Small stone yards polish granite and marble slabs one grit at a time, and lose hours to changing discs and turning slabs. They need a multi-head slab polishing gantry that takes a sawn slab from coarse grit to gloss in eight grits without a disc change. It must stand on a plain concrete floor, with no masonry, and present the finished slab steeply enough for a crane clamp. It works two shifts a day in water and stone slurry.

The maker is a steel fabricator with a small machine shop. Its laser table takes 3 m and its longest mill travels 2.5 m.

| Need | Target or limit |
|---|---|
| Volume | 40 a year |
| Works cost | aim US$40,000 |
| Slab | up to 2,600 × 1,800 mm, 10 to 80 mm thick |
| Grits | all eight over the whole slab in one placing |
| Load | 2,000 kg, flat and while being raised |
| Slab raised for the clamp | at least 60° |
| Force on the stone | at least 2,000 N a disc, set separately |
| Discs (customers' stock) | 250 mm, 24 mm thick with 16 mm of wear, 80 mm centring, three M8 on a 124 mm circle, 600 to 850 rpm |
| Travel along the slab | at least 6 m/min |
| Floor space, without control cabinet | 6.6 m wide, 5.5 m deep |
| Mass | 6.5 t at most |
| Electricity | 380 V three-phase, 35 kW of motors |
| Air and water | 5 bar; 4 bar to the middle of each disc |
| Emergency stop | discs lift off the stone |
| Loss of air | no disc drops |

## Design

**Eight grits on 35 kW**

A motor of 7.5 kW on each disc would add up to 60 kW. The grits follow one another, so four such motors are enough: each drives a front and a rear head by belt, and only one of the pair works at a time. A 125 mm pulley drives one of 250 mm, so the disc turns at 1,440 / 2 = 720 rpm with 99 N m. At 2,550 N on the stone, a friction of 0.3 and a mean radius of 100 mm, it needs 77 N m.

**Two rows, and the width they cost**

The splash drums are 415 mm across, so heads stand 425 mm apart. One row of eight would widen the carriage by 1.7 m and lengthen its travel by as much, which makes the machine 9.4 m wide. I use two rows of four, 350 mm either side of the beam, and the machine is 6.0 m wide over its drive motors.

The carriage travels 3,000 mm and its outer heads are 1,275 mm apart. All eight discs therefore pass over only 3,000 - 1,275 + 250 = 1,975 mm. A 2,600 mm slab would need 625 mm more travel and 6,625 mm of floor, which is over the limit. That shortfall can't stand: the frame and the carriage's travel must grow by at least 625 mm, and the bridge motors' terminal boxes must turn sideways, which saves 42 mm at each end and leaves 6,625 - 84 = 6,541 mm. The longer beam's sag and mass must then be worked out again.

**A load that lifts the carriage**

Two 50 mm cylinders at 5 bar push a head down with 1,960 N, and its weight adds about 590 N. Four working heads push back with 10.2 kN, 350 mm from the beam's axis. That moment of 3.6 kN m puts 14 kN on each of two rails 250 mm apart. The carriage weighs about 1.8 t, or 9 kN a rail, and the push itself takes 5 kN off each, so the near rail is pulled upward by about 10 kN. Plain wheels would lift off. Size 35 profile rails hold both ways.

The beam is a 350 × 350 × 12 mm hollow section on rails 5,330 mm apart. With the carriage at mid-span it sags FL³/48EI = 0.9 mm, which the floating heads follow.

**Driving both ends of the bridge**

Disc drag is at most 0.3 × 10.2 = 3.1 kN. With the carriage far over, 4.2 m from a single drive, it would twist the bridge with 13 kN m, so each truck has its own rack and pinion. Together the two drives give 2 × 190 N m / 45 mm = 8.4 kN.

The carriage drive gives 200 / 0.045 = 4.4 kN. Drag and a start at 0.5 m/s² need 4.0 kN. A 60:1 reducer gives 6.6 m/min; 80:1 would give about 5. The tooth stress is 4,440 / (27 × 3 × 0.36) = 152 MPa, in C45. This pinion hangs 204 mm below its reducer, and its 34 mm neck would see 250 MPa. A flange bearing on the saddle shortens the overhang to 60 mm, which leaves 67 MPa.

**A head that floats under torque**

A sliding key at 16 mm radius would carry 6.2 kN. At a friction of 0.1 it would hold back 620 N, a third of the air's push, and the set pressure would mean little. Each spindle is therefore driven through a bought ball spline. The driven pulley has its own bearings, so belt pull never reaches the sliding shaft. A chromed S355 quill, 170 mm across, slides in two bronze bushes in a cast-iron housing. Six rubber mounts let the disc follow the slab.

The stroke is 120 mm: 70 for the range of slabs, 16 for disc wear, 33 to clear the thickest slab and 1 spare. A new disc can thus reach 7 mm below the slat tops, and a head must only be lowered over stone.

**Raising two tonnes**

The table is a welded frame under twenty pine slats, hinged at its front edge. With a full load pushed to the back, the moment is 20 kN × 1.09 m plus 4.2 for the table, or 26 kN m. Two 63 mm rams at 120 bar on a lever of 372 mm give 28 kN m, and the level start is the worst point. Their stroke ends at 70°.

Two hand-swung stops then hold the slab, with 9.4 kN on each. For an 80 mm slab that acts 85 mm above the stop's support: 137 MPa in its 56 × 25 mm section. A slab laid at the back first slides into them, by 211 mm if it is 1,800 mm deep and further if it is less. At 2° of tilt a second the full load would then strike at 0.41 m/s with about 170 J, and the two stops take under 4 J before they bend for good. Each slab must therefore be laid against both raised stops, and these and their cradles sized for whatever gap polishing opens, a blow that this sum leaves out. Raised, the stops stand 87 mm above the slats, higher than any slab, so they must be folded before a disc is lowered and raised again for the tilt.

With one stop down the slab could slide off, and an operator can overlook it. A switch in the wall of each cradle therefore sees its stop only over the last few degrees of the 100° swing, and the table rises only while both switches are made. Their leads cross to the frame along the hinge's axis, where the tilt only twists them. The stops stand 1,490 mm apart, so a shorter slab can slip past them: it needs further stops, or the buyer must agree not to raise it.

**Straight rails without a long mill**

No machine here can plane a 4.8 m bed. Each bed's deck is bright flat bar, set true on 14 levelling screws. The side frames are boxes of 6 mm plate with their faces cut in halves for the laser. Filling them with concrete would damp them, but adds 0.62 m³, or 1.5 t, and takes the machine to 7 t. The beam is bought section, because plates of its length don't fit the laser. Its rail seats are milled one half at a time. With the longer travel they grow to 4,480 + 625 = 5,105 mm, half of which is more than the mill's 2.5 m, so they then need three settings. The racks, 3,393 mm long and made here, must be split to suit the mill, or bought.

At 40 machines a year and US$40,000 each there is no money for press tools, so most pieces are laser-cut plate or sawn bar in S235. Housings and pulleys are sand cast, because a pattern pays on pieces used four or eight times a machine. Pinions, hubs and sleeves are C45; spindles and drums are stainless 304. Covers are folded DC01.

**Slurry, leads and stopping**

The side rails lie above slab height under folded shields, and the truck reaches them from the outer, dry side. Bellows cover the beam's rails. Cables, the water hose and the air hose run through two drag chains, one beside the right frame and one behind the beam. Water enters each head through a rotary union and runs down the hollow shaft to the disc's middle. One valve feeds all eight, so idle heads run wet too.

The stop buttons, on the console and at both carriage ends, cut the drives and the valve coils, and spring return lifts the heads. Pilot checks hold them if air fails.

Motors, reducers, cylinders, rams, rails, splines, bearings and switchgear are bought.

**Building and servicing**

The side frames bolt to a cross frame, the beds are levelled, and the hydraulic pack and rams go in. Rails, racks and shoes follow, then the bridge and the carriage with its heads, drums and tool holders. The table, motors, belts, covers, water, chains and console come last. A 10 mm bar through the drum holds the tool plate for a change of disc. The hoods come off with the water manifold in place. A lubricator oils the quills; guide blocks and racks are greased by hand.

**Check against the brief**

- Volume: not shown. No piece needs tooling beyond patterns, but the shop hours for 40 a year must be worked out.
- Works cost: not costed, which must be done before release. Four motors for eight heads, unplaned beds and stock sections serve it.
- Slab size and thickness: size met; the table is 2,950 × 1,990 mm. A fully worn disc reaches a 10 mm slab with 1 mm to spare, before the rubber mounts give; their squeeze must be worked out and the heads hung lower to suit.
- Eight grits over the whole slab: missed. Only 1,975 mm of length gets all eight; a longer slab needs a second placing or repeated grits on the outer heads.
- Load of 2,000 kg: not shown flat, until the table frame's bending under slab and discs is worked out; missed while being raised. The rams lift it, with 28 kN m at 120 bar against 26; rams and pump are rated for 160 bar. The stops bear its weight, at 137 MPa (169 with the slab 175 mm off centre) against a yield of 225 at this thickness, but take under 4 J of the blow from a load laid at the back, which is about 170 J if it is 1,800 mm deep and more if it is less. The gap that polishing opens has to be measured, and the stops and cradles sized for its blow.
- Raising: met, 70°, for slabs that span both stops. The bridge must be parked at the back and both stops must be up; switches block the tilt valve until they are.
- Force: to be tested. It is 2,550 N before friction, with a regulator for each head. If full drag loads a quill's bushes with 4.2 kN, a friction of 0.1 leaves 2,130 N, and the seals of the cylinders and the wiper take some of the last 130 N. Their share must be worked out, and larger cylinders fitted if it is more.
- Discs: met, 720 rpm and the given seat.
- Travel: met, 6.6 m/min; the thrust margin under full drag is to be tested, and the pull of rails, bellows and chain, which the 4.0 kN leaves out, set against the 0.4 kN left.
- Floor: met as drawn, 6.0 × 4.96 m with the bridge at its rear end. With the longer travel it is 6.54 m wide and still to be checked: the limit switches trip some 15 mm before each of the carriage's buffers, and making that up takes at least half of the 59 mm left.
- Mass: estimated at 5.5 t as drawn, to be weighed; the longer travel's share must fit in the 1 t left.
- Electricity: met, 30 + 1.5 + 1.1 + 2.2 = 34.8 kW.
- Air: met, 5 bar. Water flow at each disc: to be tested at 4 bar.
- Emergency stop and loss of air: provided for, to be tested.
- Plain concrete floor: met; twelve steel feet spread 7.5 t over 0.56 m², or 0.13 MPa, without masonry.
- Two shifts in slurry: not shown; the life of seals, bushes, belts and bearings is to be worked out and tested.

The model that follows still has the short travel, and stops that aren't sized for the blow. Both hold up its release: the stops because a slab could fall, the travel because the buyer asked for eight grits in one placing.

design.py (build123d, millimetres) builds the pieces and their assembly, and ends with product, the parts list, where each made piece names the folder of its shop programs. Part 1 of 6:

FILE: design.py
"""Eight-head bridge polisher for stone slabs, with a tilting table and a console."""

import math
from functools import cache

from build123d import *


# ---- Threads and fits
CLEAR = {4: 4.5, 5: 5.5, 6: 6.6, 8: 9, 10: 11, 12: 13.5, 16: 17.5}
LOOSE = {6: 8, 8: 10, 12: 14.5, 16: 19}  # clearance holes between weldments
PITCH = {4: 0.7, 5: 0.8, 6: 1, 8: 1.25, 10: 1.5, 12: 1.75, 16: 2, 20: 2.5}
G_HALF, G_HALF_PITCH, G_ONE, G_ONE_PITCH = 20.955, 1.814, 33.249, 2.309  # ISO 228
K5, M6 = 0.01, 0.016  # a bearing's seats: over its bore, under its outside
SLIP = 0.03  # off a shaft or spigot that is pushed in by hand
RELIEF, END_PLAY = 4, 0.2
SINK_D = 18  # for ISO 10642 M8
SUNK = (SINK_D - 2.24 * 8) / 2
VENT_D = 10  # in each closed section
SEAT_CUT = 2  # depth of the seats that are milled after welding
KEYS = {28: (8, 7, 4), 38: (10, 8, 5), 45: (14, 9, 5.5), 48: (14, 9, 5.5)}  # DIN 6885: width, height, depth in the shaft
BEND_R = {1.5: 1.5, 2: 2.5, 3: 3, 6: 8, 8: 10}

# ---- Side frames; u runs outward from a frame's inner face
INNER, SIDE_W, SIDE_HALF, SIDE_TOP, SKIN = 2600, 120, 2400, 870, 6
TOP_BAR_T, FOOT_T, BELLY = 16, 12, 240
SKIN_TOP = SIDE_TOP - TOP_BAR_T
LEG_IN, LEG_OUT, KNEE_Z, BROW_Z = 2010, 2190, 400, 680
END_RIM = [(LEG_OUT, FOOT_T), (LEG_OUT, KNEE_Z), (SIDE_HALF, BROW_Z), (SIDE_HALF, SKIN_TOP)]
BELLY_RIM = [(0, BELLY), (LEG_IN, BELLY), (LEG_IN, FOOT_T)]
MID_LEG_Y, MID_LEG_L = 840, 160
ANCHOR = 22  # for M20 floor anchors
SIDE_FOOT_SCREWS, POST_FOOT_SCREWS = [(0, -113), (0, 113)], [(-112, 0), (112, 0)]

# ---- Cross frame
CROSS_Y, CROSS_W, CROSS_H, CROSS_Z, CROSS_WALL = 725, 150, 200, 300, 5
FLANGE_T, FLANGE_Z0, FLANGE_Z1 = 12, 120, 570
FLANGE_BOLTS = [(y, z) for y in (-30, 30) for z in (450, 525)]
CROSS_HALF = INNER - FLANGE_T
TIE_W = 100
POST_X, POST_W, POST_D, POST_TOP = 715, 180, 150, 340
POST_Y = CROSS_Y + (CROSS_W + POST_D) / 2
PACK_Y, PACK_SCREWS = 510, [(0, -105), (0, 105)]
PACK_PAD_X, PACK_PAD_Z, PACK_HOOD_HALF = 300, 412, 490
PACK_HOOD = [(385, 355), (385, 400), (520, 455), (660, PACK_PAD_Z), (765, PACK_PAD_Z)]

# ---- Table
TABLE_W, TABLE_D, TABLE_FRONT, TABLE_Z, TABLE_BOX, TABLE_WALL, TABLE_SIDE_T = 2950, 1990, -1000, 405, 100, 5, 6
TABLE_PITCH = (TABLE_D - TABLE_BOX) / 3
TABLE_Y = TABLE_FRONT + TABLE_D / 2
SLATS, SLAT_PITCH, SLAT_W, SLAT_T, SLAT_SINK, SLAT_SINK_D, SLAT_WASHER_T = 20, 148, 135, 40, 16, 18, 1.6
SLAT_X = [(k - (SLATS - 1) / 2) * SLAT_PITCH for k in range(SLATS)]
PIVOT, TILT = (-1000, 330), 70
RAM_FOOT, RAM_EYE = (-560, 80), (300, 355)
RAM_PORTS = (110, 740)
RAM_L = math.dist(RAM_FOOT, RAM_EYE)
RAM_LEAN = math.degrees(math.atan2(RAM_EYE[0] - RAM_FOOT[0], RAM_EYE[1] - RAM_FOOT[1]))
RAM_RUN = (Vector(PIVOT) + (Vector(RAM_EYE) - Vector(PIVOT)).rotate(Axis.Z, TILT) - Vector(RAM_FOOT)).length - RAM_L  # to full tilt
RAM_STROKE, RAM_PISTON = 600, (90, 140)
PIN_D, PIN_THREAD, LUG_T, EYE_W, FORK_GAP = 25, 23, 20, 30, 32
FORK_W = FORK_GAP + 2 * LUG_T
HINGE_BUSH_D = 32
ANCHOR_HORN_W, ANCHOR_HORN_H = 30, 80
STOP_X, STOP_R, STOP_L, STOP_T, STOP_BORE, STOP_SWING = 745, 28, 175, 25, 17, 100
CRADLE, CRADLE_T, CRADLE_COVER_T, STOP_PAD_T = (-55, 70, -50, 45), 30, 20, 3  # depth
STOP_HEEL, PLUNGER_D, PLUNGER_L, BALL_D, BALL_OUT, NOTCH = STOP_R - 2, 16, 24, 10, 1, 2.5
STOP_SWITCH_Z, STOP_SWITCH_REACH, STOP_SWITCH_ROOM = 30, 19, 20  # in the cradle's wall, behind the raised stop

# ---- Rail beds
BED_Z, BED_FLANGE_T, BED_WEB_H, BED_WEB_T, DECK_T, BED_END_T = 909, 16, 100, 10, 10, 8
BED_HALF = SIDE_HALF - BED_END_T
DECK_Z = BED_Z + BED_FLANGE_T + BED_WEB_H + DECK_T
POCKETS, POCKET_PITCH, POCKET_D, RIB_W, RIB_WALL, ACCESS_D = 10, 474, 50, 40, 3, 25
RIB_Y = [(k - POCKETS / 2) * POCKET_PITCH for k in range(POCKETS + 1)]
POCKET_Y = [y + POCKET_PITCH / 2 for y in RIB_Y[:-1]]
LEVELLERS = [(25, y) for y in POCKET_Y] + [(96, y) for y in POCKET_Y[::3]]  # outer row
JACKS = [(u, y + math.copysign(25, y)) for u, y in LEVELLERS]
JACK_PAD_T = 8
HOLD_DOWNS = [(u, y - math.copysign(25, y)) for u, y in LEVELLERS]
SHIELD_T, SHIELD_TOP, SHIELD_W, SHIELD_L = 3, 1105, 114, 2390
SHIELD = [(SHIELD_W, SHIELD_TOP - DECK_Z), (0, SHIELD_TOP - DECK_Z), (0, 0), (27, 0)]
SHIELD_SCREWS = [(18, y) for y in (-1130, -300, 300, 1130)]
STRIP_T, STRIP_CLAMP_Z, STRIP_SCREWS = 3, 1048, (25, 95)

# ---- Guides, racks and travel drives
RAIL_W, RAIL_H, RAIL_SEAT, BLOCK_H, BLOCK_W, BLOCK_L = 34, 29, 17, 48, 70, 112  # size 35 profile rail
BLOCK_SCREWS = [(a, b) for a in (-25, 25) for b in (-25, 25)]
RAIL_PITCH = 80  # the plugs that come with a rail and close its counterbores aren't drawn
SIDE_RAIL_L, BEAM_RAIL_L, RAIL_U = 4480, 4480, 65
MODULE, PINION_TEETH, RACK_TEETH, FACE, BACKLASH = 3, 30, 360, 30, 0.15
PINION_R, TOOTH_PITCH = MODULE * PINION_TEETH / 2, math.pi * MODULE
RACK_BACK = FACE - MODULE
PINION_GAP = 3  # from a pinion's free face to the ledge or pad that its rack is screwed to
RACK_SCREWS = [((k - 4) * 400, -13) for k in range(9)]
NECK_D, OUTPUT_D, OUTPUT_KEY_L, OUTPUT_KEY_AT = 35, 28, 56, 36
GEARBOX_W, GEARBOX_SPIGOT, WORM_OFFSET = 112, 95, 75  # size 75 worm reducer
GEARBOX_PCD = 115
WASHER_T = 6
BUFFER_D, BUFFER_L, BUFFER_Z, DOG_W, DOG_T = 40, 30, 42, 40, 25

# ---- Bridge
BRIDGE_Y, BRIDGE_RANGE = 300, (-1800, 1450)
TRAVEL_MID = BRIDGE_Y + sum(BRIDGE_RANGE) / 2
TRAVEL_HALF = (BRIDGE_RANGE[1] - BRIDGE_RANGE[0]) / 2
TRUCK_HALF, TRUCK_Z, TRUCK_DECK, TOWER_FOOT, TOWER_HALF, TOWER_TOP = 530, 1114, 1265, 360, 200, 1510
TRUCK_RIM = [(TRUCK_HALF, TRUCK_Z), (TRUCK_HALF, TRUCK_DECK), (TOWER_FOOT, TRUCK_DECK), (TOWER_HALF, TOWER_TOP), (0, TOWER_TOP)]
CHEEK_T, TRUCK_U, TRUCK_W, SKIRT_Z = 12, -8, 146, 1066
TRUCK_OUT = TRUCK_U + TRUCK_W + CHEEK_T
SHOE_W, SHOE_HEEL, SHOE_H, SHOE_T, SHOE_Z = 120, 30, 100, 15, DECK_Z + BLOCK_H
SHOE_BLOCK_Y = (-400, -135, 135, 400)
SHOE_U = TRUCK_OUT + SHOE_T
SHOE_BOLTS, SHOE_BOLT_Z = (-470, -350, -210, 210, 350, 470), 1155
RACK_U, LEDGE_W, LEDGE_T = 170, 60, 8
LEDGE_HALF = TRAVEL_HALF + TRUCK_HALF + BUFFER_L + DOG_T + 15
PINION_Z = DECK_Z + RACK_BACK + PINION_R
STANDOFF, DRIVE_PLATE_T, DRIVE_BOLT_X, DRIVE_BOLT_Y = 45, 12, (-105, 140), (-5, 55)
BRIDGE_NECK, BRIDGE_STUB = SHOE_U + STANDOFF + DRIVE_PLATE_T - RACK_U - PINION_GAP, 110
SWITCH_Y, SWITCH_L, SWITCH_REACH, SWITCH_PITCH, SWITCH_GAP, SWITCH_OUT = 330, 45, 15, 1, 4, 35
SWITCH_U, SWITCH_Z = TRUCK_U - CHEEK_T - SWITCH_OUT, 1078
FLAG_L, FLAG_Z = 60, SWITCH_Z - SWITCH_REACH - SWITCH_GAP
TABLE_SWITCH = (POST_X, CROSS_Y - CROSS_W / 2 - SWITCH_OUT, TABLE_Z - SWITCH_REACH - SWITCH_GAP)
TRUCK_BOX, TRUCK_DUCT, SWITCH_DUCT_Z = (-130, 1365), (-80, 1365), 1205
SMALL_DUCT, LARGE_DUCT, STUD_L = 20, 40, 15
BEAM_W, BEAM_Z, BEAM_WALL = 350, 1260, 12
BEAM_HALF, BEAM_TOP = INNER + TRUCK_U - CHEEK_T, BEAM_Z + BEAM_W / 2
SLING_X, SLING_Z, SLING_D = 1565, 1355, 100
BAND_H, BAND_T, BAND_Z, BAND_HOLE_X, BAND_HOLE_D = 45, 20, 1110, 2110, 18
PAD_W, PAD_BAR, PAD_T, RACK_PAD_T, BEAM_RAIL_Y, BEAM_RACK_X = 50, 20, 17, 15, 125, -850
PAD_L, PAD_TOP, RACK_Z = BEAM_RAIL_L // 2, BEAM_TOP + PAD_T, BEAM_TOP + RACK_PAD_T
BELLOWS_HALF, BELLOWS_Z0, BELLOWS_Z1, FOLD, FOLDS, BELLOWS_FLANGE = 205, 1445, 1555, 45, 38, 4  # a fold opens to 84 and shuts to 2.7
BELLOWS_SCREWS = [(y, 1542) for y in (-185, 185)]

# ---- Cable chains
CHAIN_W, CHAIN_H, CHAIN_R, LINK, LINK_T = 125, 56, 150, 62, 7
TAB, TAB_T = 25, 5
CHAIN_SCREWS = [(TAB, y) for y in (-35, 35)]
TRAY_W, TRAY_H, TRAY_T = 160, 100, 4
BEAM_TRAY_Y, BEAM_TRAY_Z, BEAM_TRAY_HALF = 680, 1375, 2700
BEAM_CHAIN_X, BEAM_LOOP_X, BEAM_CHAIN_RISE = -360, -1910, 7.5
SIDE_TRAY_U, SIDE_TRAY_Z, SIDE_TRAY_Y, SIDE_TRAY_L = SIDE_W + TRAY_W / 2, 560, 620, 3500
SIDE_CHAIN_Y, SIDE_LOOP_Y, TOW_Y, BASE_BOX_Y = -1060, 780, -280, -1300
TOW_Z = SIDE_TRAY_Z + TRAY_T + CHAIN_H + 2 * CHAIN_R
TOW_T = 8
TOW_ARM = [(SHOE_U, 1125), (270, 1125), (270, TOW_Z + TOW_T), (145, TOW_Z + TOW_T)]

# ---- Carriage
CARRIAGE_X, CARRIAGE_RANGE = 50, (-1475, 1525)
HEAD_PITCH, ROW_Y, MOTOR_OFFSET = 425, 350, 85
HEAD_X = [(k - 1.5) * HEAD_PITCH for k in range(4)]
MOTOR_X = [x + MOTOR_OFFSET for x in HEAD_X]
WEB_X = [x + HEAD_PITCH / 2 for x in MOTOR_X[:3]]
COVER_T, COVER_HALF, COVER_Y, COVER_Z, COVER_CORNER = 2, 811, 560, 1030, 40
HOOD_HALF, HOOD_Y, HOOD_Z, HOOD_TOP, HOOD_CORNER = 846, 590, 1555, 1845, 45
PLATE_T, WEB_T, LIGHT_WALL = 12, 8, 4
SADDLE_Z, SADDLE_Y, SADDLE_LEFT = PAD_TOP + BLOCK_H - SEAT_CUT, 500, 1002
SADDLE_TOP, FRAME_HALF, WEB_HALF = SADDLE_Z + PLATE_T, COVER_HALF - COVER_T, HOOD_HALF - COVER_T
APRON_Y, DECK_HALF, DECK_RIGHT, END_WEB_HALF = 215, 200, 890, 265
SHELF_TOP = COVER_Z + PLATE_T
SADDLE_BLOCKS = [(x, y) for x in (-600, 600) for y in (-BEAM_RAIL_Y, BEAM_RAIL_Y)]
BLOCK_SEAT, COLUMN_SEAT_D, HOUSING_SEAT_D, SHAFT_HOLE = (136, 84, 11), 140, 274, 50
SHELF_DRAINS = [(x, y) for x in (-470, -45, 45, 470) for y in (260, 520)]
CARRIAGE_RIB_X = (WEB_T / 2 - FRAME_HALF, -HEAD_PITCH, 0, HEAD_PITCH, FRAME_HALF - WEB_T / 2)
SADDLE_RIB_X, SADDLE_RIB = (-790, -HEAD_PITCH, 0, HEAD_PITCH, 790), [(450, 0), (450, 15), (260, 100)]
CARRIAGE_STOP_AT, STOP_NOTCH = (252, 1370), 50
COVER = [(-COVER_HALF, -APRON_Y), (-COVER_HALF, COVER_CORNER - COVER_Y), (COVER_CORNER - COVER_HALF, -COVER_Y)]
COVER += [(-x, y) for x, y in COVER[::-1]]
HOOD = [(-HOOD_HALF, -DECK_HALF - 10), (-HOOD_HALF, HOOD_CORNER - HOOD_Y), (HOOD_CORNER - HOOD_HALF, -HOOD_Y)]
HOOD += [(-x, y) for x, y in HOOD[::-1]]
COVER_SCREWS = [(260, 1270), (470, 1080), (470, 1460)]
HOOD_SCREWS = [(240, 1600), (240, 1800)]
GAUGE_X, GAUGE_Z, KNOB_Z, TOGGLE_Z = [(k - 3.5) * 164 for k in range(8)], 1446, 1328, 1246
GAUGE_D, REGULATOR_D, TOGGLE_D = 62, 30, 12
DRIVE_X, STOOL_TOP, STOOL_X0, STOOL_X1, CARRIAGE_STUB = -935, 1672, -65, 85, 74
CARRIAGE_NECK, STOOL_H = STOOL_TOP - RACK_Z - PINION_GAP, STOOL_TOP - SADDLE_TOP
STOOL = [(172, WEB_T), (100, WEB_T), (100, STOOL_H)]
STOOL += [(-y, z) for y, z in STOOL[::-1]]
STOOL_SCREWS = [(x, y) for x in (20, 67) for y in (-153, 153)]
STEADY_SCREWS = [(0, -65), (0, 65)]  # FL207
STEADY_Z, STEADY_W = 9, 17
STEADY_SEAT = SADDLE_TOP - RACK_Z - PINION_GAP + STEADY_Z + STEADY_W + RELIEF
DOG_X, DOG_Y, DOG_H, DOG_HOLE = 690, -70, 56, 32
LIMITS = [(x, DOG_Y) for x in (-760, 760)]
ARM_X, ARM_W, ARM_H, ARM_L, ARM_SCREWS = WEB_X[1], 60, 40, 770, (30, 170)
LID_Y, LID_LAP, LID_HOLE = 180, 10, 76
LID_SCREWS = [(x, y) for y in (-190, 190) for x in (-800, -380, 20, 170, 460, 820)]
ARM_TOP, BOX_AT = HOOD_TOP + ARM_H + SKIN, (370, 695)
CHAIN_SEAT_H = 40
BOX_L, BOX_W, BOX_H, BOX_SCREWS = 200, 96, 70, [(0, -58), (0, 58)]
SERVICE_AT, SERVICE_SCREWS = [(-110, 1730), (90, 1730)], [(-55, 70), (55, 70)]
VALVE_H, VALVE_SCREWS = 90, [(0, -70), (0, 70)]
DUCT_Z, DECK_DUCT, SERVICE_DUCT = 1660, (WEB_X[2] + 25, 160), (-10, 1660)

# ---- Head motors and belts
MOTOR_L, MOTOR_D, MOTOR_FLANGE, MOTOR_FLANGE_T = 465, 258, 300, 15  # IEC 132 B5
MOTOR_PCD, MOTOR_SPIGOT, MOTOR_SHAFT, MOTOR_SHAFT_L = 265, 230, 38, 80
MOTOR_GLAND = (197, 190)
BELT_SPAN, BELT_BACK = math.hypot(MOTOR_OFFSET, ROW_Y), 2.3
TENSIONER_AT, TENSIONER_TURN = (227, -119), 138.5  # beside a belt's slack run, with x from motor to spindle
TENSIONER_D, TENSIONER_H, TENSIONER_ARM, ROLLER_D, ROLLER_L, ROLLER_Z = 65, 108, 130, 90, 80, -97
SMALL_PULLEY, LARGE_PULLEY, PULLEY_Z, PULLEY_HUB, PULLEY_BOSS = 125, 250, 1738, 73, 4
GROOVES, GROOVE_PITCH, GROOVE_ANGLE, GROOVE_DEPTH, GROOVE_FLOOR, BELT_RIB = 8, 3.56, 40, 3.2, 0.8, 2.3  # ISO 9982 PK
RIM_W, HUB_D, PULLEY_BOSS_D, LIGHTENING_PCD, LIGHTENING_D = 32, 80, 66, 156, 50
MOTOR_PULLEY_L = HOOD_TOP - PULLEY_Z - PULLEY_BOSS
BELT_STEP = PULLEY_HUB - 2 * PULLEY_BOSS - RIM_W  # the rear row's pulleys are upside down, and its belts higher

# ---- Heads
LIFT, LIFT_UP = 120, 45
LIFT_RANGE = (LIFT_UP - LIFT, LIFT_UP)
DRUM_D, DRUM_T, DRUM_Z, LID_T, SEAM = 415, 1.5, 635, 2, 0.4
TOOL_Z, TOOL_D, DISC_T, TOOL_PLATE_T, TOOL_SPIGOT, TOOL_BORE, TOOL_PCD, MOUNT_D, MOUNT_H = 613, 250, 24, 28, 80, 70, 124, 50, 50
TOOL_SPIGOT_H, DISC_SEAT, HUB_THREAD, HUB_NUT_T, NOSE_SINK, NOSE_SINK_D, RING_SHOULDER = 3, 8, 40, 9, 7, 11, 57
HUB_Z, HUB_L, HUB_FLANGE_T, HUB_BORE = TOOL_Z + DISC_T + TOOL_PLATE_T + MOUNT_H, 45, 15, 45
TOMMY_D, TOMMY_PORT, TOMMY_L, TOMMY_Z, TOMMY_TURN = 10.5, 12.5, 25, TOOL_Z + DISC_T + TOOL_PLATE_T / 2, 60  # a 10 mm bar through the drum holds the plate for a change of disc
SPINDLE_Z, SPINDLE_L, SPINDLE_BORE, SOCKET, MAIN_SEAT, NUT_SEAT = 700, 293, 20, 30, 32, 48
SHRINK_DISC = (44, 80, 22)
CAP_Z, NOSE_Z, QUILL_Z, NOSE_L = 848, 863, 878, 105
MAIN_BEARING, MAIN_BEARING_Z = (55, 100, 33.3), 866
TAIL_BEARING, TAIL_BEARING_Z = (45, 75, 16), 950
SEAL = (65, 85, 10)
QUILL_D, QUILL_WALL, QUILL_SEAT, QUILL_SEAT_L, QUILL_PCD = 170, 12, 146.5, 28, 158
WEEP_D, WEEP_Z = 6, QUILL_SEAT_L + 4
BUSH_GRIP, QUILL_PLAY = 0.09, 0.2  # a bush closes by its grip and the chrome takes 0.03, which leaves 0.08 to run on
HOUSING_L, HOUSING_D, HOUSING_FLANGE, HOUSING_FLANGE_T, HOUSING_PCD = 280, 200, 268, 20, 236
HOUSING_Z = COVER_Z + SEAT_CUT - HOUSING_FLANGE_T
BUSH_D, BUSH_L, WIPER_ROOM = 182, 50, 10
OIL_PORT, OIL_HOLE = (0, 2 - HOUSING_D / 2, HOUSING_L - BUSH_L / 2), 4  # at the upper bush; oil runs on down the quill to the lower one
CYLINDER_PCD, CYLINDER_L, CYLINDER_NOSE, ROD_OUT, ROD_THREAD = 210, 216, 45, 89, 32
PISTON_Z, PISTON_L, PORT_Z, PORT_OUT, REED_Z = 111, 24, (20, 198), 44, 164
YOKE_Z = SADDLE_TOP - ROD_OUT - PLATE_T
SHAFT_D, SHAFT_BORE, SHAFT_L, SHAFT_GRIP = 32, 16, 800, 0.02
SHAFT_Z = SPINDLE_Z + SPINDLE_L - SOCKET
SHAFT_TOP = SHAFT_Z + SHAFT_L
TRACK_D, TRACK_PCD, TRACK_L = 5, 34, 280
SPLINE_Z, SPLINE_D, SPLINE_L, SPLINE_FLANGE, SPLINE_FLANGE_T, SPLINE_PCD = 1556, 50, 80, 77, 10, 62  # size 32 flanged ball spline nut
BELL_Z, SLEEVE_BORE = SPLINE_Z + SPLINE_FLANGE_T, 33
KEEPER_D, KEEPER_HEAD, KEEPER_THREAD, KEEPER_L, KEEPER_BORE, KEEPER_HOLE = 28, 9, 24, 12, 15.5, 3
LANCE_D, LANCE_Z, LANCE_SEAL = 15, 1655, (15, 22, 5)
SLEEVE_BEARING, SLEEVE_Z, SLEEVE_COLLAR, SLEEVE_TOP, SLEEVE_SEAT, SLEEVE_THREAD = (50, 80, 16), 1642, 8, 1826, 48, 45
SPACER_L = PULLEY_Z - SLEEVE_Z - SLEEVE_COLLAR - 2 * SLEEVE_BEARING[2]
COLUMN_D, COLUMN_FLANGE, COLUMN_FLANGE_T, COLUMN_PCD, COLUMN_CORE = 96, 138, 14, 118, 73
COLUMN_Z = SADDLE_TOP - SEAT_CUT
SHORT_KEY_L, HUB_KEY_Z, PULLEY_KEY_Z = 32, 738, 1772
SLEEVE_CAP_Z, SLEEVE_CAP_D, SLEEVE_CAP_L, SPANNER_HOLE = PULLEY_Z + PULLEY_HUB, 68, 36, (7, 8, 27)
UNION_Z = SLEEVE_CAP_Z + SLEEVE_CAP_L

# ---- Water manifold
HEADER, HEADER_WALL, HEADER_HALF, HEADER_Z = 50, 3, 665, 2128
HEADER_UNDER = HEADER_Z - HEADER / 2
STAND_X, STAND, PLUG, PLUG_L = (-365, 480), 40, 30, 60
NIPPLE_D, NIPPLE_L, HOSE_D, HOSE_Z, HOSE_TOP = 20, 40, 28, UNION_Z + 75, HEADER_UNDER - 6
NIPPLE_BORE, HEADER_PORT, RISER_BORE, RISER_THREAD = 15, 34, 24, 14
RISER_L, WATER_VALVE_Z, WATER_VALVE_L, ELBOW_Z = 48, 2187, 74, 2353

# ---- Console
CONSOLE_AT, CONSOLE_TURN = (2275, -2720), -12
CONSOLE_HALF, CONSOLE_D, CONSOLE_Z, CONSOLE_TOP, CONSOLE_T, DOOR_D = 255, 350, 75, 1305, 1.5, 20
SHELL = [(CONSOLE_HALF - 25, DOOR_D), (CONSOLE_HALF, DOOR_D), (CONSOLE_HALF, CONSOLE_D)]  # depth
SHELL += [(-x, y) for x, y in SHELL[::-1]]
ROOF_H, DOOR_TOP, FLOOR_T, KNUCKLE, ROOF_WASHER_T = 18, 1284, 3, 7, 2
SILL_H, FOAM_T, FOAM_FITTED, CONSOLE_FOOT_W = 43, 5, 3.5, 76  # sill and foam
ROOF_LAP, ROOF_BAR_W, ROOF_Y = 6, 20, CONSOLE_D / 2 - 6
ROOF_SCREWS = [(side * (CONSOLE_HALF - CONSOLE_T - ROOF_BAR_W / 2), y) for side in (-1, 1) for y in (-120, 120)]
DOOR_Z = (CONSOLE_Z + DOOR_TOP) / 2 + 2
CONSOLE_FOOT = [(DOOR_D + 4, CONSOLE_Z - FLOOR_T), (DOOR_D + 4, 0), (CONSOLE_D - 4, 0), (CONSOLE_D - 4, CONSOLE_Z - FLOOR_T)]
VENT, VENT_Y, VENT_Z = 125, 130, (260, 960)
WINDOW_AT, WINDOW_W, WINDOW_H, WINDOW_D, PANE_W, PANE_H = (0, 1062), 345, 315, 20, 268, 222
PULL, PULL_L, PULL_IN = [(12, -22), (0, -22), (0, 0), (-15, 0)], 75, 14
SCREEN_AT, SCREEN = (-58, 1082), 140
BUTTONS = [(x, 972) for x in (-78, -33, 12, 60)] + [(60, 1016), (60, 1070)]
LOCK_AT, LOCK_W, LOCK_H, LOCK_CAM_Y, CAM_T = (-200, 650), 28, 140, 48, 3
E_STOP_AT, EARTH_STUD = (120, 1150), (200, 130)
MAIN_SWITCH_AT, MAIN_SWITCH = (155, 690), (70, 84, 70)
CHASSIS_Y, CHASSIS_T = 326, 2.5
CHASSIS_SCREWS = [(x, z) for x in (-205, 205) for z in (160, 1230)]
DIN_Z, DIN_HALF, DIN_SCREW = (1080, 820, 570, 300), 220, 205
GLAND_D, GLANDS = 50, [(x, 290) for x in (-120, -40, 40, 120)]
PLUGS = {"Mains plug": (2950, -1600, 65), "Air plug": (2950, -1000, 9.5), "Water plug": (3090, -900, 23)}  # on the floor
DIN_UNITS = {  # width, height and depth; rail; places along it
    "Bridge inverter": ((90, 160, 140), 0, [-90]), "Carriage inverter": ((72, 160, 140), 0, [40]),
    "PLC": ((180, 90, 80), 1, [-100]), "Safety relay": ((23, 100, 110), 1, [30]), "Power supply": ((63, 125, 115), 1, [110]),
    "Main breaker": ((81, 90, 75), 2, [-174]), "Main contactor": ((55, 122, 120), 2, [-104, -47]), "Motor starter": ((45, 170, 110), 2, [5, 52, 99, 146]),
    "Pump starter": ((45, 170, 110), 2, [193]), "Terminal strip": ((360, 60, 50), 3, [0]),
    "Drive breaker": ((54, 85, 70), 0, [140]), "Control breaker": ((36, 85, 70), 1, [175]),
}

# ---- Screws: name, thread, length; all ISO 4762 but those in OTHER_HEADS
SCREWS = {
    "Frame bolt": (16, 40), "Jack screw": (16, 60), "Bed bolt": (16, 75), "Pack screw": (8, 16), "Slat screw": (8, 35),
    "Side rail screw": (8, 25), "Side rack screw": (8, 40), "Shoe screw": (8, 25), "Shield screw": (6, 12), "Strip screw": (6, 16),
    "Truck bolt": (12, 30), "Drive bolt": (12, 30), "Gearbox screw": (8, 25), "Bridge pinion screw, thread lock": (12, 30), "Carriage pinion screw, thread lock": (12, 65),
    "Beam rail screw": (8, 30), "Beam rack screw": (8, 40), "Saddle screw": (8, 20), "Stool screw": (10, 20), "Steady screw": (12, 30), "Carriage gearbox screw": (8, 20),
    "Housing bolt": (12, 35), "Nose screw": (6, 35), "Drum screw": (6, 45), "Yoke screw": (6, 25), "Column screw": (8, 25),
    "Mount screw, thread lock": (10, 25), "Disc screw": (8, 25), "Motor bolt, thread lock": (12, 30), "Pulley screw, thread lock": (12, 50),
    "Cover screw": (6, 12), "Hood screw": (6, 12), "Bellows screw": (6, 16), "Stand screw": (6, 25), "Arm screw": (10, 20), "Chain screw": (6, 16),
    "Box screw": (6, 12), "Service screw, thread lock": (6, 12), "Valve screw": (6, 16), "Chassis screw": (6, 12), "DIN screw": (4, 8),
    "Roof screw": (6, 12), "Cam screw": (6, 12), "Lid screw": (6, 12), "Tensioner screw, thread lock": (12, 30),
    "Foot screw": (16, 50), "Pack hood screw": (6, 12), "Shoe bolt": (12, 30), "Bellows plate screw": (6, 10), "Spline screw, thread lock": (6, 20),
}
OTHER_HEADS = {"Frame bolt": "ISO4017", "Motor bolt, thread lock": "ISO4017", "Foot screw": "ISO4017", "Shoe screw": "ISO10642", "Disc screw": "ISO10642"}

UP, DOWN, RIGHT, LEFT, BACK, FRONT = (0, 0, 1), (0, 0, -1), (1, 0, 0), (-1, 0, 0), (0, 1, 0), (0, -1, 0)
CUT = Mode.SUBTRACT


# ======== Sketches and features that several pieces share

def on(point, way=UP):
    """A place whose z axis points that way."""
    return Pos(*point) if way == UP else Plane(origin=point, z_dir=way).location


def polar(radius, angle):
    return radius * math.cos(math.radians(angle)), radius * math.sin(math.radians(angle))


def circle_of(diameter, count, first=0):
    return [polar(diameter / 2, first + k * 360 / count) for k in range(count)]


def level(points, z):
    return [(x, y, z) for x, y in points]


def outline(points):
    face = Face(Wire.make_polygon([Vector(*p) for p in points]))
    return face if face.normal_at().Z > 0 else Face(Wire.make_polygon([Vector(*p) for p in points[::-1]]))


def block(x0, x1, y0, y1, z0, z1, mode=Mode.ADD):
    with Locations((x0, y0, z0)):
        Box(x1 - x0, y1 - y0, z1 - z0, align=Align.MIN, mode=mode)


def boss(points, diameter, length, way=UP):
    with Locations(*[on(p, way) for p in points]):
        Cylinder(diameter / 2, length, align=(Align.CENTER, Align.CENTER, Align.MIN))


def drill(points, diameter, depth, face=UP):
    """Holes into a face that looks that way."""
    with Locations(*[on(p, face) for p in points]):
        Cylinder(diameter / 2, depth, align=(Align.CENTER, Align.CENTER, Align.MAX), mode=CUT)


def hexagon(flats, z=0):
    return Pos(0, 0, z) * outline(circle_of(flats / math.cos(math.pi / 6), 6))


def hollow_section(width, height, wall):
    with BuildSketch() as section:
        RectangleRounded(width, height, 2 * wall)
        RectangleRounded(width - 2 * wall, height - 2 * wall, wall, mode=CUT)
    return section.sketch


def angle_section(width, height, wall):
    return outline([(0, 0), (width, 0), (width, wall), (wall, wall), (wall, height), (0, height)])


def channel_section(width, height, wall):
    half = width / 2
    return outline([(-half, 0), (half, 0), (half, height), (half - wall, height), (half - wall, wall), (wall - half, wall), (wall - half, height), (-half, height)])


def folded(path, thickness):
    """The edge of a bent sheet; the metal lies left of the path."""
    corners, radius = [Vector(*p) for p in path], BEND_R[thickness]
    ways = [(b - a).normalized() for a, b in zip(corners, corners[1:])]
    lefts = [Vector(-w.Y, w.X) for w in ways]
    edges = [Edge.make_line(corners[k], corners[k] + lefts[k] * thickness) for k in (0, -1)]
    for depth in (0, thickness):
        here = corners[0] + lefts[0] * depth
        for corner, a, b, left_a, left_b in zip(corners[1:], ways, ways[1:], lefts, lefts[1:]):
            turn = math.atan2(a.cross(b).Z, a.dot(b))
            setback = (radius + thickness * (turn > 0)) * math.tan(abs(turn) / 2)
            start, end = corner - a * setback + left_a * depth, corner + b * setback + left_b * depth
            edges += [Edge.make_line(here, start), Edge.make_tangent_arc(start, a, end)]
            here = end
        edges.append(Edge.make_line(here, corners[-1] + lefts[-1] * depth))
    return Face(Wire(edges))


def pan(width, height, depth):
    """A sheet on z = 0 with its four edges bent up."""
    corner = CONSOLE_T + BEND_R[CONSOLE_T]
    for plane, across, along in ((Plane.XZ, width, height), (Plane.YZ, height, width)):
        edge = folded([(-across / 2, depth), (-across / 2, 0), (across / 2, 0), (across / 2, depth)], CONSOLE_T)
        extrude(plane * edge, along / 2 - corner, both=True)


def stepped(outside, inside=(), edge=0.5):
    """Half section of a turned piece. Steps are (diameter, up to z) from z = 0; outer corners are chamfered."""
    def stairs(steps):
        return [Vector(d / 2, z) for (d, top), bottom in zip(steps, [0] + [s[1] for s in steps]) for z in (bottom, top)]

    corners, points = stairs(outside) + stairs(inside or [(0, outside[-1][1])])[::-1], []
    for a, b, c in zip(corners[-1:] + corners, corners, corners[1:] + corners):
        size = min(edge, 0.6 * (b - a).length, 0.6 * (c - b).length)
        if size and b.X and (b - a).cross(c - b).Z > 0:
            points += [b + (a - b).normalized() * size, b + (c - b).normalized() * size]
        else:
            points.append(b)
    return Plane.XZ * outline([(p.X, p.Y) for p in points])


def ring(bore, outside, width, edge=0.3):
    return stepped([(outside, width)], [(bore, width)], edge)


def key_outline(shaft, length, z):
    """A parallel key's outline on the floor of its seat, on the shaft's +x side."""
    width, _, depth = KEYS[shaft]
    with BuildSketch(Plane.YZ.offset(shaft / 2 - depth)) as seat:
        with Locations((0, z)):
            SlotOverall(length, width, rotation=90)
    return seat.sketch


def keyway_size(shaft):
    """Width of a hub's keyway, and how far it reaches from the axis."""
    width, height, depth = KEYS[shaft]
    return width + 0.06, shaft / 2 + height - depth + 0.3


def keyway(shaft, length):
    width, reach = keyway_size(shaft)
    block(0, reach, -width / 2, width / 2, 0, length, CUT)


def vees(diameter, z, depth=GROOVE_DEPTH):
    """Corners of each PK groove of a set about z, as (radius, z)."""
    slope, over = math.tan(math.radians(GROOVE_ANGLE / 2)), 0.3
    corners = [(h, side * (GROOVE_FLOOR / 2 + (h + GROOVE_DEPTH) * slope)) for h, side in ((over, -1), (-depth, -1), (-depth, 1), (over, 1))]
    return [[(diameter / 2 + h, z + (k - (GROOVES - 1) / 2) * GROOVE_PITCH + w) for h, w in corners] for k in range(GROOVES)]


def belt_grooves(diameter, z):
    revolve([Plane.XZ * outline(vee) for vee in vees(diameter, z)], Axis.Z, mode=CUT)


def radial(diameter, angle, z):
    """A point on a round face, and the way that it looks."""
    return (*polar(diameter / 2, angle), z), (*polar(1, angle), 0)


def lug(radius, *corners, bore=PIN_D):
    """An eye round the origin, joined by its tangents to corners that run anticlockwise."""
    def touch(point, side):
        return polar(radius, math.degrees(math.atan2(point[1], point[0]) + side * math.acos(radius / math.hypot(*point))))

    with BuildSketch() as shape:
        Circle(radius)
        add(outline([(0, 0), touch(corners[0], -1), *corners, touch(corners[-1], 1)]))
        Circle(bore / 2, mode=CUT)
    return shape.sketch


def pinion_outline():
    """Involute teeth, 20 degrees, one of them on +x."""
    pressure = math.radians(20)
    base, root, tip = PINION_R * math.cos(pressure), PINION_R - 1.25 * MODULE, PINION_R + MODULE

    def half(radius):
        roll = math.acos(min(base / radius, 1))
        return math.degrees((TOOTH_PITCH / 2 - BACKLASH) / (2 * PINION_R) + math.tan(pressure) - pressure - math.tan(roll) + roll)

    radii, step, edges = [base + (tip - base) * (k / 5) ** 1.5 for k in range(6)], 360 / PINION_TEETH, []
    for middle in (k * step for k in range(PINION_TEETH)):
        for side in (-1, 1):
            edges.append(Edge.make_line(polar(root, middle + side * half(base)), polar(base, middle + side * half(base))))
            edges.append(Edge.make_spline([Vector(*polar(r, middle + side * half(r))) for r in radii]))
        edges.append(Edge.make_three_point_arc(*(polar(tip, middle + a) for a in (-half(tip), 0, half(tip)))))
        edges.append(Edge.make_three_point_arc(*(polar(root, middle + a) for a in (half(base), step / 2, step - half(base)))))
    return Face(Wire(edges))


def rail_screws(length):
    gaps = length // RAIL_PITCH - 1
    return [(k - gaps / 2) * RAIL_PITCH for k in range(gaps + 1)]


GEARBOX_SCREWS = circle_of(GEARBOX_PCD, 4, 45)
MOTOR_BOLTS = circle_of(MOTOR_PCD, 4, 45)
HOUSING_BOLTS = circle_of(HOUSING_PCD, 4, 45)
COLUMN_SCREWS = circle_of(COLUMN_PCD, 4)
SPLINE_SCREWS, TRACKS = circle_of(SPLINE_PCD, 4, 45), circle_of(TRACK_PCD, 4, 45)
CYLINDERS = circle_of(CYLINDER_PCD, 2, 45)
YOKE_SCREWS = circle_of(QUILL_PCD, 4)
NOSE_SCREWS, DRUM_SCREWS = circle_of(QUILL_PCD, 3, 30), circle_of(QUILL_PCD, 3, 90)
MOUNTS, DISC_SCREWS = circle_of(TOOL_PCD, 6, 30), circle_of(TOOL_PCD, 3)
HEAD_XY = [(x, y) for y in (-ROW_Y, ROW_Y) for x in HEAD_X]


def round_each(centres, points):
    return [(x + a, y + b) for x, y in centres for a, b in points]


BELT_LINES = [Pos(x, 0, 0) * Rot(0, 0, math.degrees(math.atan2(y, -MOTOR_OFFSET))) for y in (-ROW_Y, ROW_Y) for x in MOTOR_X]
TENSIONER_XY = [tuple((line * Pos(*TENSIONER_AT)).position)[:2] for line in BELT_LINES]


# ======== Side frames

def side_outline():
    return Plane.YZ * outline(BELLY_RIM + END_RIM + [(0, SKIN_TOP)])


@cache
def make_outer_skin():
    """Half of a side frame's face: the whole is longer than the laser's table"""
    with BuildPart() as piece:
        extrude(side_outline(), SKIN / 2, both=True)
    return piece.part


@cache
def make_inner_skin():
    with BuildPart() as piece:
        extrude(side_outline(), SKIN / 2, both=True)
        drill([(SKIN / 2, CROSS_Y + y, z) for y, z in FLANGE_BOLTS], LOOSE[16], SKIN, RIGHT)
    return piece.part


@cache
def make_end_rim():
    with BuildPart() as piece:
        extrude(Plane.YZ * folded(END_RIM, SKIN), SIDE_W / 2 - SKIN, both=True)
    return piece.part


@cache
def make_belly_rim():
    with BuildPart() as piece:
        extrude(Plane.YZ * folded(BELLY_RIM, SKIN), SIDE_W / 2 - SKIN, both=True)
        drill([(0, y, BELLY + SKIN) for y in (MID_LEG_Y / 2, MID_LEG_Y, 2 * MID_LEG_Y)], 12, SKIN)  # vents and drains
    return piece.part


@cache
def make_baffle():
    with BuildPart() as piece:
        block(SKIN - SIDE_W / 2, SIDE_W / 2 - SKIN, -SKIN / 2, SKIN / 2, 0, SKIN_TOP - BELLY - SKIN)
    return piece.part


@cache
def make_bolt_pad():
    with BuildPart() as piece:
        block(0, 20, -CROSS_W / 2, CROSS_W / 2, KNEE_Z, FLANGE_Z1)
        drill([(20, y, z) for y, z in FLANGE_BOLTS], 16, 20, RIGHT)
    return piece.part


@cache
def make_top_bar():
    with BuildPart() as piece:
        block(0, SIDE_W, -SIDE_HALF, SIDE_HALF, 0, TOP_BAR_T)
        drill(level(HOLD_DOWNS, TOP_BAR_T), 16, TOP_BAR_T)
    return piece.part


@cache
def make_jack_pad():
    with BuildPart() as piece:
        block(-18, 18, -25, 25, 0, JACK_PAD_T)
    return piece.part


@cache
def make_middle_leg():
    with BuildPart() as piece:
        extrude(hollow_section(SIDE_W, MID_LEG_L, CROSS_WALL), BELLY - FOOT_T)
    return piece.part


@cache
def make_side_foot():
    with BuildPart() as piece:
        with BuildSketch():
            RectangleRounded(150, 280, 10)
            with GridLocations(80, 226, 2, 2):
                Circle(ANCHOR / 2, mode=CUT)
        extrude(amount=FOOT_T)
        drill(level(SIDE_FOOT_SCREWS, FOOT_T), 16, FOOT_T)
    return piece.part


# ======== Cross frame

@cache
def make_cross_member():
    with BuildPart() as piece:
        extrude(Plane.YZ * hollow_section(CROSS_W, CROSS_H, CROSS_WALL), CROSS_HALF, both=True)
        drill([(2 * POST_X, 0, -CROSS_H / 2)], VENT_D, CROSS_WALL, DOWN)  # vent
    return piece.part


@cache
def make_side_tie():
    with BuildPart() as piece:
        extrude(Plane.ZX * hollow_section(CROSS_H, TIE_W, CROSS_WALL), CROSS_Y - CROSS_W / 2, both=True)
        drill([(0, 0, -CROSS_H / 2)], VENT_D, CROSS_WALL, DOWN)  # vent
    return piece.part


@cache
def make_member_flange():
    with BuildPart() as piece:
        block(-FLANGE_T, 0, -CROSS_W / 2, CROSS_W / 2, FLANGE_Z0, FLANGE_Z1)
        drill([(0, y, z) for y, z in FLANGE_BOLTS], LOOSE[16], FLANGE_T, RIGHT)
    return piece.part


@cache
def make_lifting_gusset():
    with BuildPart() as piece:
        with BuildSketch(Plane.XZ):
            Polygon((0, 0), (0, 165), (-55, 165), (-150, 0), align=None)
            with Locations((-58, 68)):
                Circle(30, mode=CUT)
        extrude(amount=FLANGE_T / 2, both=True)
    return piece.part


@cache
def make_knee():
    with BuildPart() as piece:
        extrude(Plane.XZ * outline([(0, 0), (-90, 0), (-90, -10), (-12, -80), (0, -80)]), FLANGE_T / 2, both=True)
    return piece.part


@cache
def make_post():
    with BuildPart() as piece:
        extrude(hollow_section(POST_W, POST_D, WEB_T), POST_TOP - FOOT_T)
    return piece.part


@cache
def make_post_cap():
    with BuildPart() as piece:
        with BuildSketch():
            RectangleRounded(POST_W - WEB_T, POST_D - WEB_T, 12)
        extrude(amount=WEB_T)
    return piece.part


@cache
def make_post_foot():
    with BuildPart() as piece:
        with BuildSketch():
            RectangleRounded(276, 200, 10)
            with GridLocations(224, 130, 2, 2):
                Circle(ANCHOR / 2, mode=CUT)
            Circle(ANCHOR / 2, mode=CUT)  # drain
        extrude(amount=FOOT_T)
        drill(level(POST_FOOT_SCREWS, FOOT_T), 16, FOOT_T)
    return piece.part


@cache
def make_hinge_lug():
    reach, cap = -POST_Y - POST_D / 2 - PIVOT[0], POST_TOP + WEB_T - PIVOT[1]
    member, top = reach + POST_D, CROSS_Z + (CROSS_H - CROSS_WALL) / 2 - PIVOT[1]
    arm = [(reach, cap), (member, cap), (member, top)]  # over the post's cap; the weld across its end fills the cross member's top corner flush
    with BuildPart() as piece:
        extrude(Plane.YZ * lug(36, (20, -125), (reach, -125), *arm), LUG_T / 2, both=True)
    return piece.part


@cache
def make_ram_anchor():
    reach, rise = -CROSS_Y - CROSS_W / 2 - RAM_FOOT[0], CROSS_Z - CROSS_H / 2 - RAM_FOOT[1]
    rear, top = reach + CROSS_W, rise + ANCHOR_HORN_H
    horn = [(rear + ANCHOR_HORN_W, 40), (rear + ANCHOR_HORN_W, top), (rear, top), (rear, rise)]  # up the cross member's rear wall
    with BuildPart() as piece:
        extrude(Plane.YZ * lug(40, *horn, (reach, rise), (reach, -50)), LUG_T / 2, both=True)
    return piece.part


@cache
def make_rest_pad():
    with BuildPart() as piece:
        block(-60, 60, -50, 50, 0, TABLE_Z - CROSS_Z - CROSS_H / 2)
    return piece.part


@cache
def make_switch_tab():
    with BuildPart() as piece:
        block(-20, 20, -20, CROSS_Y - CROSS_W / 2 - TABLE_SWITCH[1], 0, PLATE_T)
        drill([(0, 0, PLATE_T)], 12, PLATE_T)
    return piece.part


@cache
def make_pack_shelf():
    with BuildPart() as piece:
        block(-150, 150, -130, CROSS_Y - PACK_Y + 50, -WEB_T, 0)
        drill(level(PACK_SCREWS, 0), 8, WEB_T)
    return piece.part


@cache
def make_pack_hood():  # sheds what drains between the slats
    with BuildPart() as piece:
        extrude(Plane.YZ * folded(PACK_HOOD, COVER_T), PACK_HOOD_HALF, both=True)
        drill([(side * PACK_PAD_X + x, CROSS_Y, PACK_PAD_Z + COVER_T) for side in (-1, 1) for _, x in BOX_SCREWS], 7.5, COVER_T)
    return piece.part


# ======== Table

@cache
def make_edge_bearer():
    with BuildPart() as piece:
        extrude(Plane.YZ * hollow_section(TABLE_BOX, TABLE_BOX, WEB_T), TABLE_W / 2 - TABLE_SIDE_T, both=True)
        drill([(x, 0, TABLE_BOX / 2) for x in SLAT_X], 8, WEB_T)
        drill([(0, 0, -TABLE_BOX / 2)], VENT_D, WEB_T, DOWN)  # drain
    return piece.part


@cache
def make_middle_bearer():
    with BuildPart() as piece:
        extrude(Plane.YZ * hollow_section(TABLE_BOX, TABLE_BOX, TABLE_WALL), TABLE_W / 2 - TABLE_SIDE_T, both=True)
        drill([(0, 0, -TABLE_BOX / 2)], VENT_D, TABLE_WALL, DOWN)
    return piece.part


@cache
def make_joist():
    with BuildPart() as piece:
        extrude(Plane.ZX * hollow_section(TABLE_BOX, TABLE_BOX, WEB_T), (TABLE_PITCH - TABLE_BOX) / 2, both=True)
        drill([(0, 0, -TABLE_BOX / 2)], VENT_D, WEB_T, DOWN)
    return piece.part


@cache
def make_table_side():
    with BuildPart() as piece:
        Box(TABLE_SIDE_T, TABLE_D, TABLE_BOX)
    return piece.part


@cache
def make_table_lug():
    rise = TABLE_Z - PIVOT[1]
    with BuildPart() as piece:
        extrude(Plane.YZ * lug(36, (46, 30), (190, 48), (190, rise), (0, rise), bore=HINGE_BUSH_D), EYE_W / 2, both=True)
    return piece.part


@cache
def make_ram_lug():
    rise = TABLE_Z - RAM_EYE[1]
    with BuildPart() as piece:
        extrude(Plane.YZ * lug(38, (80, rise), (-60, rise)), LUG_T / 2, both=True)
    return piece.part


@cache
def make_slat():
    screws = [(0, side * 1.5 * TABLE_PITCH, SLAT_T) for side in (-1, 1)]
    with BuildPart() as piece:
        block(-SLAT_W / 2, SLAT_W / 2, -TABLE_D / 2, TABLE_D / 2, 0, SLAT_T)
        drill(screws, LOOSE[8], SLAT_T)
        drill(screws, SLAT_SINK_D, SLAT_SINK)
    return piece.part


@cache
def make_stop_cradle():
    """The slab stop lies on its floor, or leans past upright on its wall."""
    x0, x1, z0, z1 = CRADLE
    swing = math.radians(STOP_SWING)
    wall = [((z * math.cos(swing) - STOP_R) / math.sin(swing), z) for z in (-STOP_R, z1)]
    with BuildPart() as piece:
        extrude(Plane.XZ * outline([(x0, z0), (x1, z0), (x1, -STOP_R), *wall, (x0, z1)]), CRADLE_T / 2, both=True)
        drill([(0, 0, z0)], PLUNGER_D, -STOP_R - z0, DOWN)
        drill([(x0, 0, STOP_SWITCH_Z)], 12, STOP_SWITCH_REACH + 1, LEFT)
        drill([(0, 0, STOP_SWITCH_Z)], STOP_SWITCH_ROOM, -x0 - STOP_SWITCH_REACH, RIGHT)  # keeps steel from the switch's face
    return piece.part


def stop_cheek(edges, thickness, hole):
    """Under a leaning slab the stop bears on these, not on its screw."""
    x0, x1, z0, z1 = edges
    with BuildPart() as piece:
        block(x0, x1, -thickness / 2, thickness / 2, z0, z1)
        drill([(0, thickness / 2, 0)], hole, thickness, BACK)
    return piece.part


@cache
def make_stop_back():
    return stop_cheek(CRADLE, CRADLE_COVER_T, 12)


@cache
def make_stop_pad():
    return stop_cheek((-22, CRADLE[1], 1 - STOP_R, CRADLE[3]), STOP_PAD_T, 20)


@cache
def make_stop_cover():
    return stop_cheek(CRADLE, CRADLE_COVER_T, STOP_BORE)


@cache
def make_slab_stop():
    with BuildPart() as piece:
        with BuildSketch(Plane.XZ):
            Circle(STOP_HEEL)
            Polygon((0, -STOP_HEEL), (25, -STOP_R), (STOP_L, -STOP_R), (STOP_L, STOP_R), (25, STOP_R), (0, STOP_HEEL), align=None)
            with Locations(polar(STOP_HEEL + BALL_D / 2 - NOTCH, 270 - STOP_SWING)):
                Circle(BALL_D / 2, mode=CUT)  # takes the plunger's ball when the stop is raised
        extrude(amount=STOP_T / 2, both=True)
        drill([(0, STOP_T / 2, 0)], STOP_BORE, STOP_T, BACK)
    return piece.part


@cache
def make_hinge_pin():
    shoulder = 8 + FORK_W + 0.5
    with BuildPart() as piece:
        revolve(stepped([(35, 8), (PIN_D - 0.2, shoulder), (16.4, shoulder + 5), (20, shoulder + 5 + PIN_THREAD)], edge=1), Axis.Z)
    return piece.part


# ======== Rail beds

@cache
def make_bed_flange():
    with BuildPart() as piece:
        block(0, SIDE_W, -BED_HALF, BED_HALF, 0, BED_FLANGE_T)
        drill(level(JACKS, BED_FLANGE_T), 16, BED_FLANGE_T)
        drill(level(HOLD_DOWNS, BED_FLANGE_T), LOOSE[16], BED_FLANGE_T)
    return piece.part


@cache
def make_bed_web():
    with BuildPart() as piece:
        block(0, BED_WEB_T, -BED_HALF, BED_HALF, 0, BED_WEB_H)
    return piece.part


@cache
def make_bed_rib():
    with BuildPart() as piece:
        extrude(hollow_section(POCKET_D, RIB_W, RIB_WALL), BED_WEB_H)
    return piece.part

@cache
def make_bed_deck():
    """Bright flat bar, set true on the jacks instead of planed"""
    with BuildPart() as piece:
        block(0, SIDE_W, -BED_HALF, BED_HALF, -DECK_T, 0)
        drill(level(JACKS + HOLD_DOWNS, 0), ACCESS_D, DECK_T)  # the levelling screws pass through
        drill([(RAIL_U, y, 0) for y in rail_screws(SIDE_RAIL_L)], 8, DECK_T)
        drill([(u, y + side * BED_HALF / 2, 0) for u, y in SHIELD_SCREWS for side in (-1, 1)], 6, DECK_T)
    return piece.part


@cache
def make_bed_end():
    with BuildPart() as piece:
        block(-SIDE_W / 2, SIDE_W / 2, 0, BED_END_T, 0, SHIELD_TOP - BED_Z)
        drill([(u - SIDE_W / 2, BED_END_T, STRIP_CLAMP_Z - BED_Z) for u in STRIP_SCREWS], 6, BED_END_T, BACK)
    return piece.part


@cache
def make_rack_ledge():
    with BuildPart() as piece:
        extrude(Plane.ZX * angle_section(FACE, LEDGE_W, LEDGE_T), LEDGE_HALF, both=True)
        drill([(0, x, RACK_BACK + y) for x, y in RACK_SCREWS], 8, LEDGE_T, LEFT)
    return piece.part


@cache
def make_end_stop():
    with BuildPart() as piece:
        block(-DOG_W / 2, DOG_W / 2, 0, DOG_T, 0, 60)
        drill([(0, 0, BUFFER_Z)], 8, DOG_T, FRONT)
    return piece.part


@cache
def make_rail_shield():
    with BuildPart() as piece:
        extrude(Plane.XZ * folded(SHIELD, SHIELD_T), SHIELD_L / 2, both=True)
        drill(level(SHIELD_SCREWS, SHIELD_T), 7, SHIELD_T)
        drill(level(SHIELD_SCREWS, SHIELD_TOP - DECK_Z), 11, SHIELD_T)
    return piece.part


@cache
def make_limit_flag():  # the only metal that comes under a switch
    with BuildPart() as piece:
        block(SWITCH_U - 15, 0, -FLAG_L / 2, FLAG_L / 2, -SKIN, 0)
        fillet(piece.edges().filter_by(Axis.Z).group_by(Axis.X)[0], 5)
    return piece.part


@cache
def make_strip_clamp():
    with BuildPart() as piece:
        block(-SIDE_W / 2, SIDE_W / 2, 0, SKIN, -10, 10)
        drill([(u - SIDE_W / 2, SKIN, 0) for u in STRIP_SCREWS], 7, SKIN, BACK)
    return piece.part


@cache
def make_rack():
    slope, half = math.tan(math.radians(20)), RACK_TEETH * TOOTH_PITCH / 2
    gap = [(side * (TOOTH_PITCH / 4 + BACKLASH / 2 + y * slope), y) for side, y in ((-1, MODULE), (-1, -1.25 * MODULE), (1, -1.25 * MODULE), (1, MODULE))]
    teeth = [((k + 0.5) * TOOTH_PITCH - half + x, y) for k in range(RACK_TEETH) for x, y in gap]
    with BuildPart() as piece:
        extrude(outline([(-half, -RACK_BACK), (-half, MODULE), *teeth, (half, MODULE), (half, -RACK_BACK)]), FACE)
        drill(level(RACK_SCREWS, FACE), CLEAR[8], FACE)
    return piece.part


# ======== Bridge

@cache
def make_shoe():
    """Its sole reaches under the shield to the blocks, and the truck stands on its heel"""
    screws = level(round_each([(TRUCK_OUT - RAIL_U, y) for y in SHOE_BLOCK_Y], BLOCK_SCREWS), SHOE_T)
    height = TRUCK_Z - SHOE_Z
    with BuildPart() as piece:
        block(0, SHOE_W, -TRUCK_HALF, TRUCK_HALF, 0, height)
        block(SHOE_HEEL, SHOE_W, -TRUCK_HALF, TRUCK_HALF, SHOE_T, height, CUT)
        with Locations(*screws):
            CounterSinkHole(CLEAR[8] / 2, SINK_D / 2, SHOE_T, 90)
        drill([(0, y, SHOE_T) for y in SHOE_BOLTS], 12, 19, LEFT)
    return piece.part


@cache
def make_shoe_plate():  # ties the shoe to the truck
    with BuildPart() as piece:
        block(0, SHOE_T, -TRUCK_HALF, TRUCK_HALF, 0, SHOE_H)
        drill([(0, y, z) for y in SHOE_BOLTS for z in (SHOE_T, SHOE_BOLT_Z - SHOE_Z)], LOOSE[12], SHOE_T, LEFT)
    return piece.part


@cache
def make_standoff():
    with BuildPart() as piece:
        block(-15, 15, MODULE + 5 - PINION_R, DRIVE_BOLT_Y[1] + 15, 0, STANDOFF)  # reaches down to the rack, to keep fingers from the mesh
        drill([(0, y, STANDOFF) for y in DRIVE_BOLT_Y], 12, 24)
    return piece.part


@cache
def make_pinion_guard():
    with BuildPart() as piece:
        block(DRIVE_BOLT_X[0] - 10, DRIVE_BOLT_X[1] + 10, 0, SKIN, 0, STANDOFF - 5)
    return piece.part
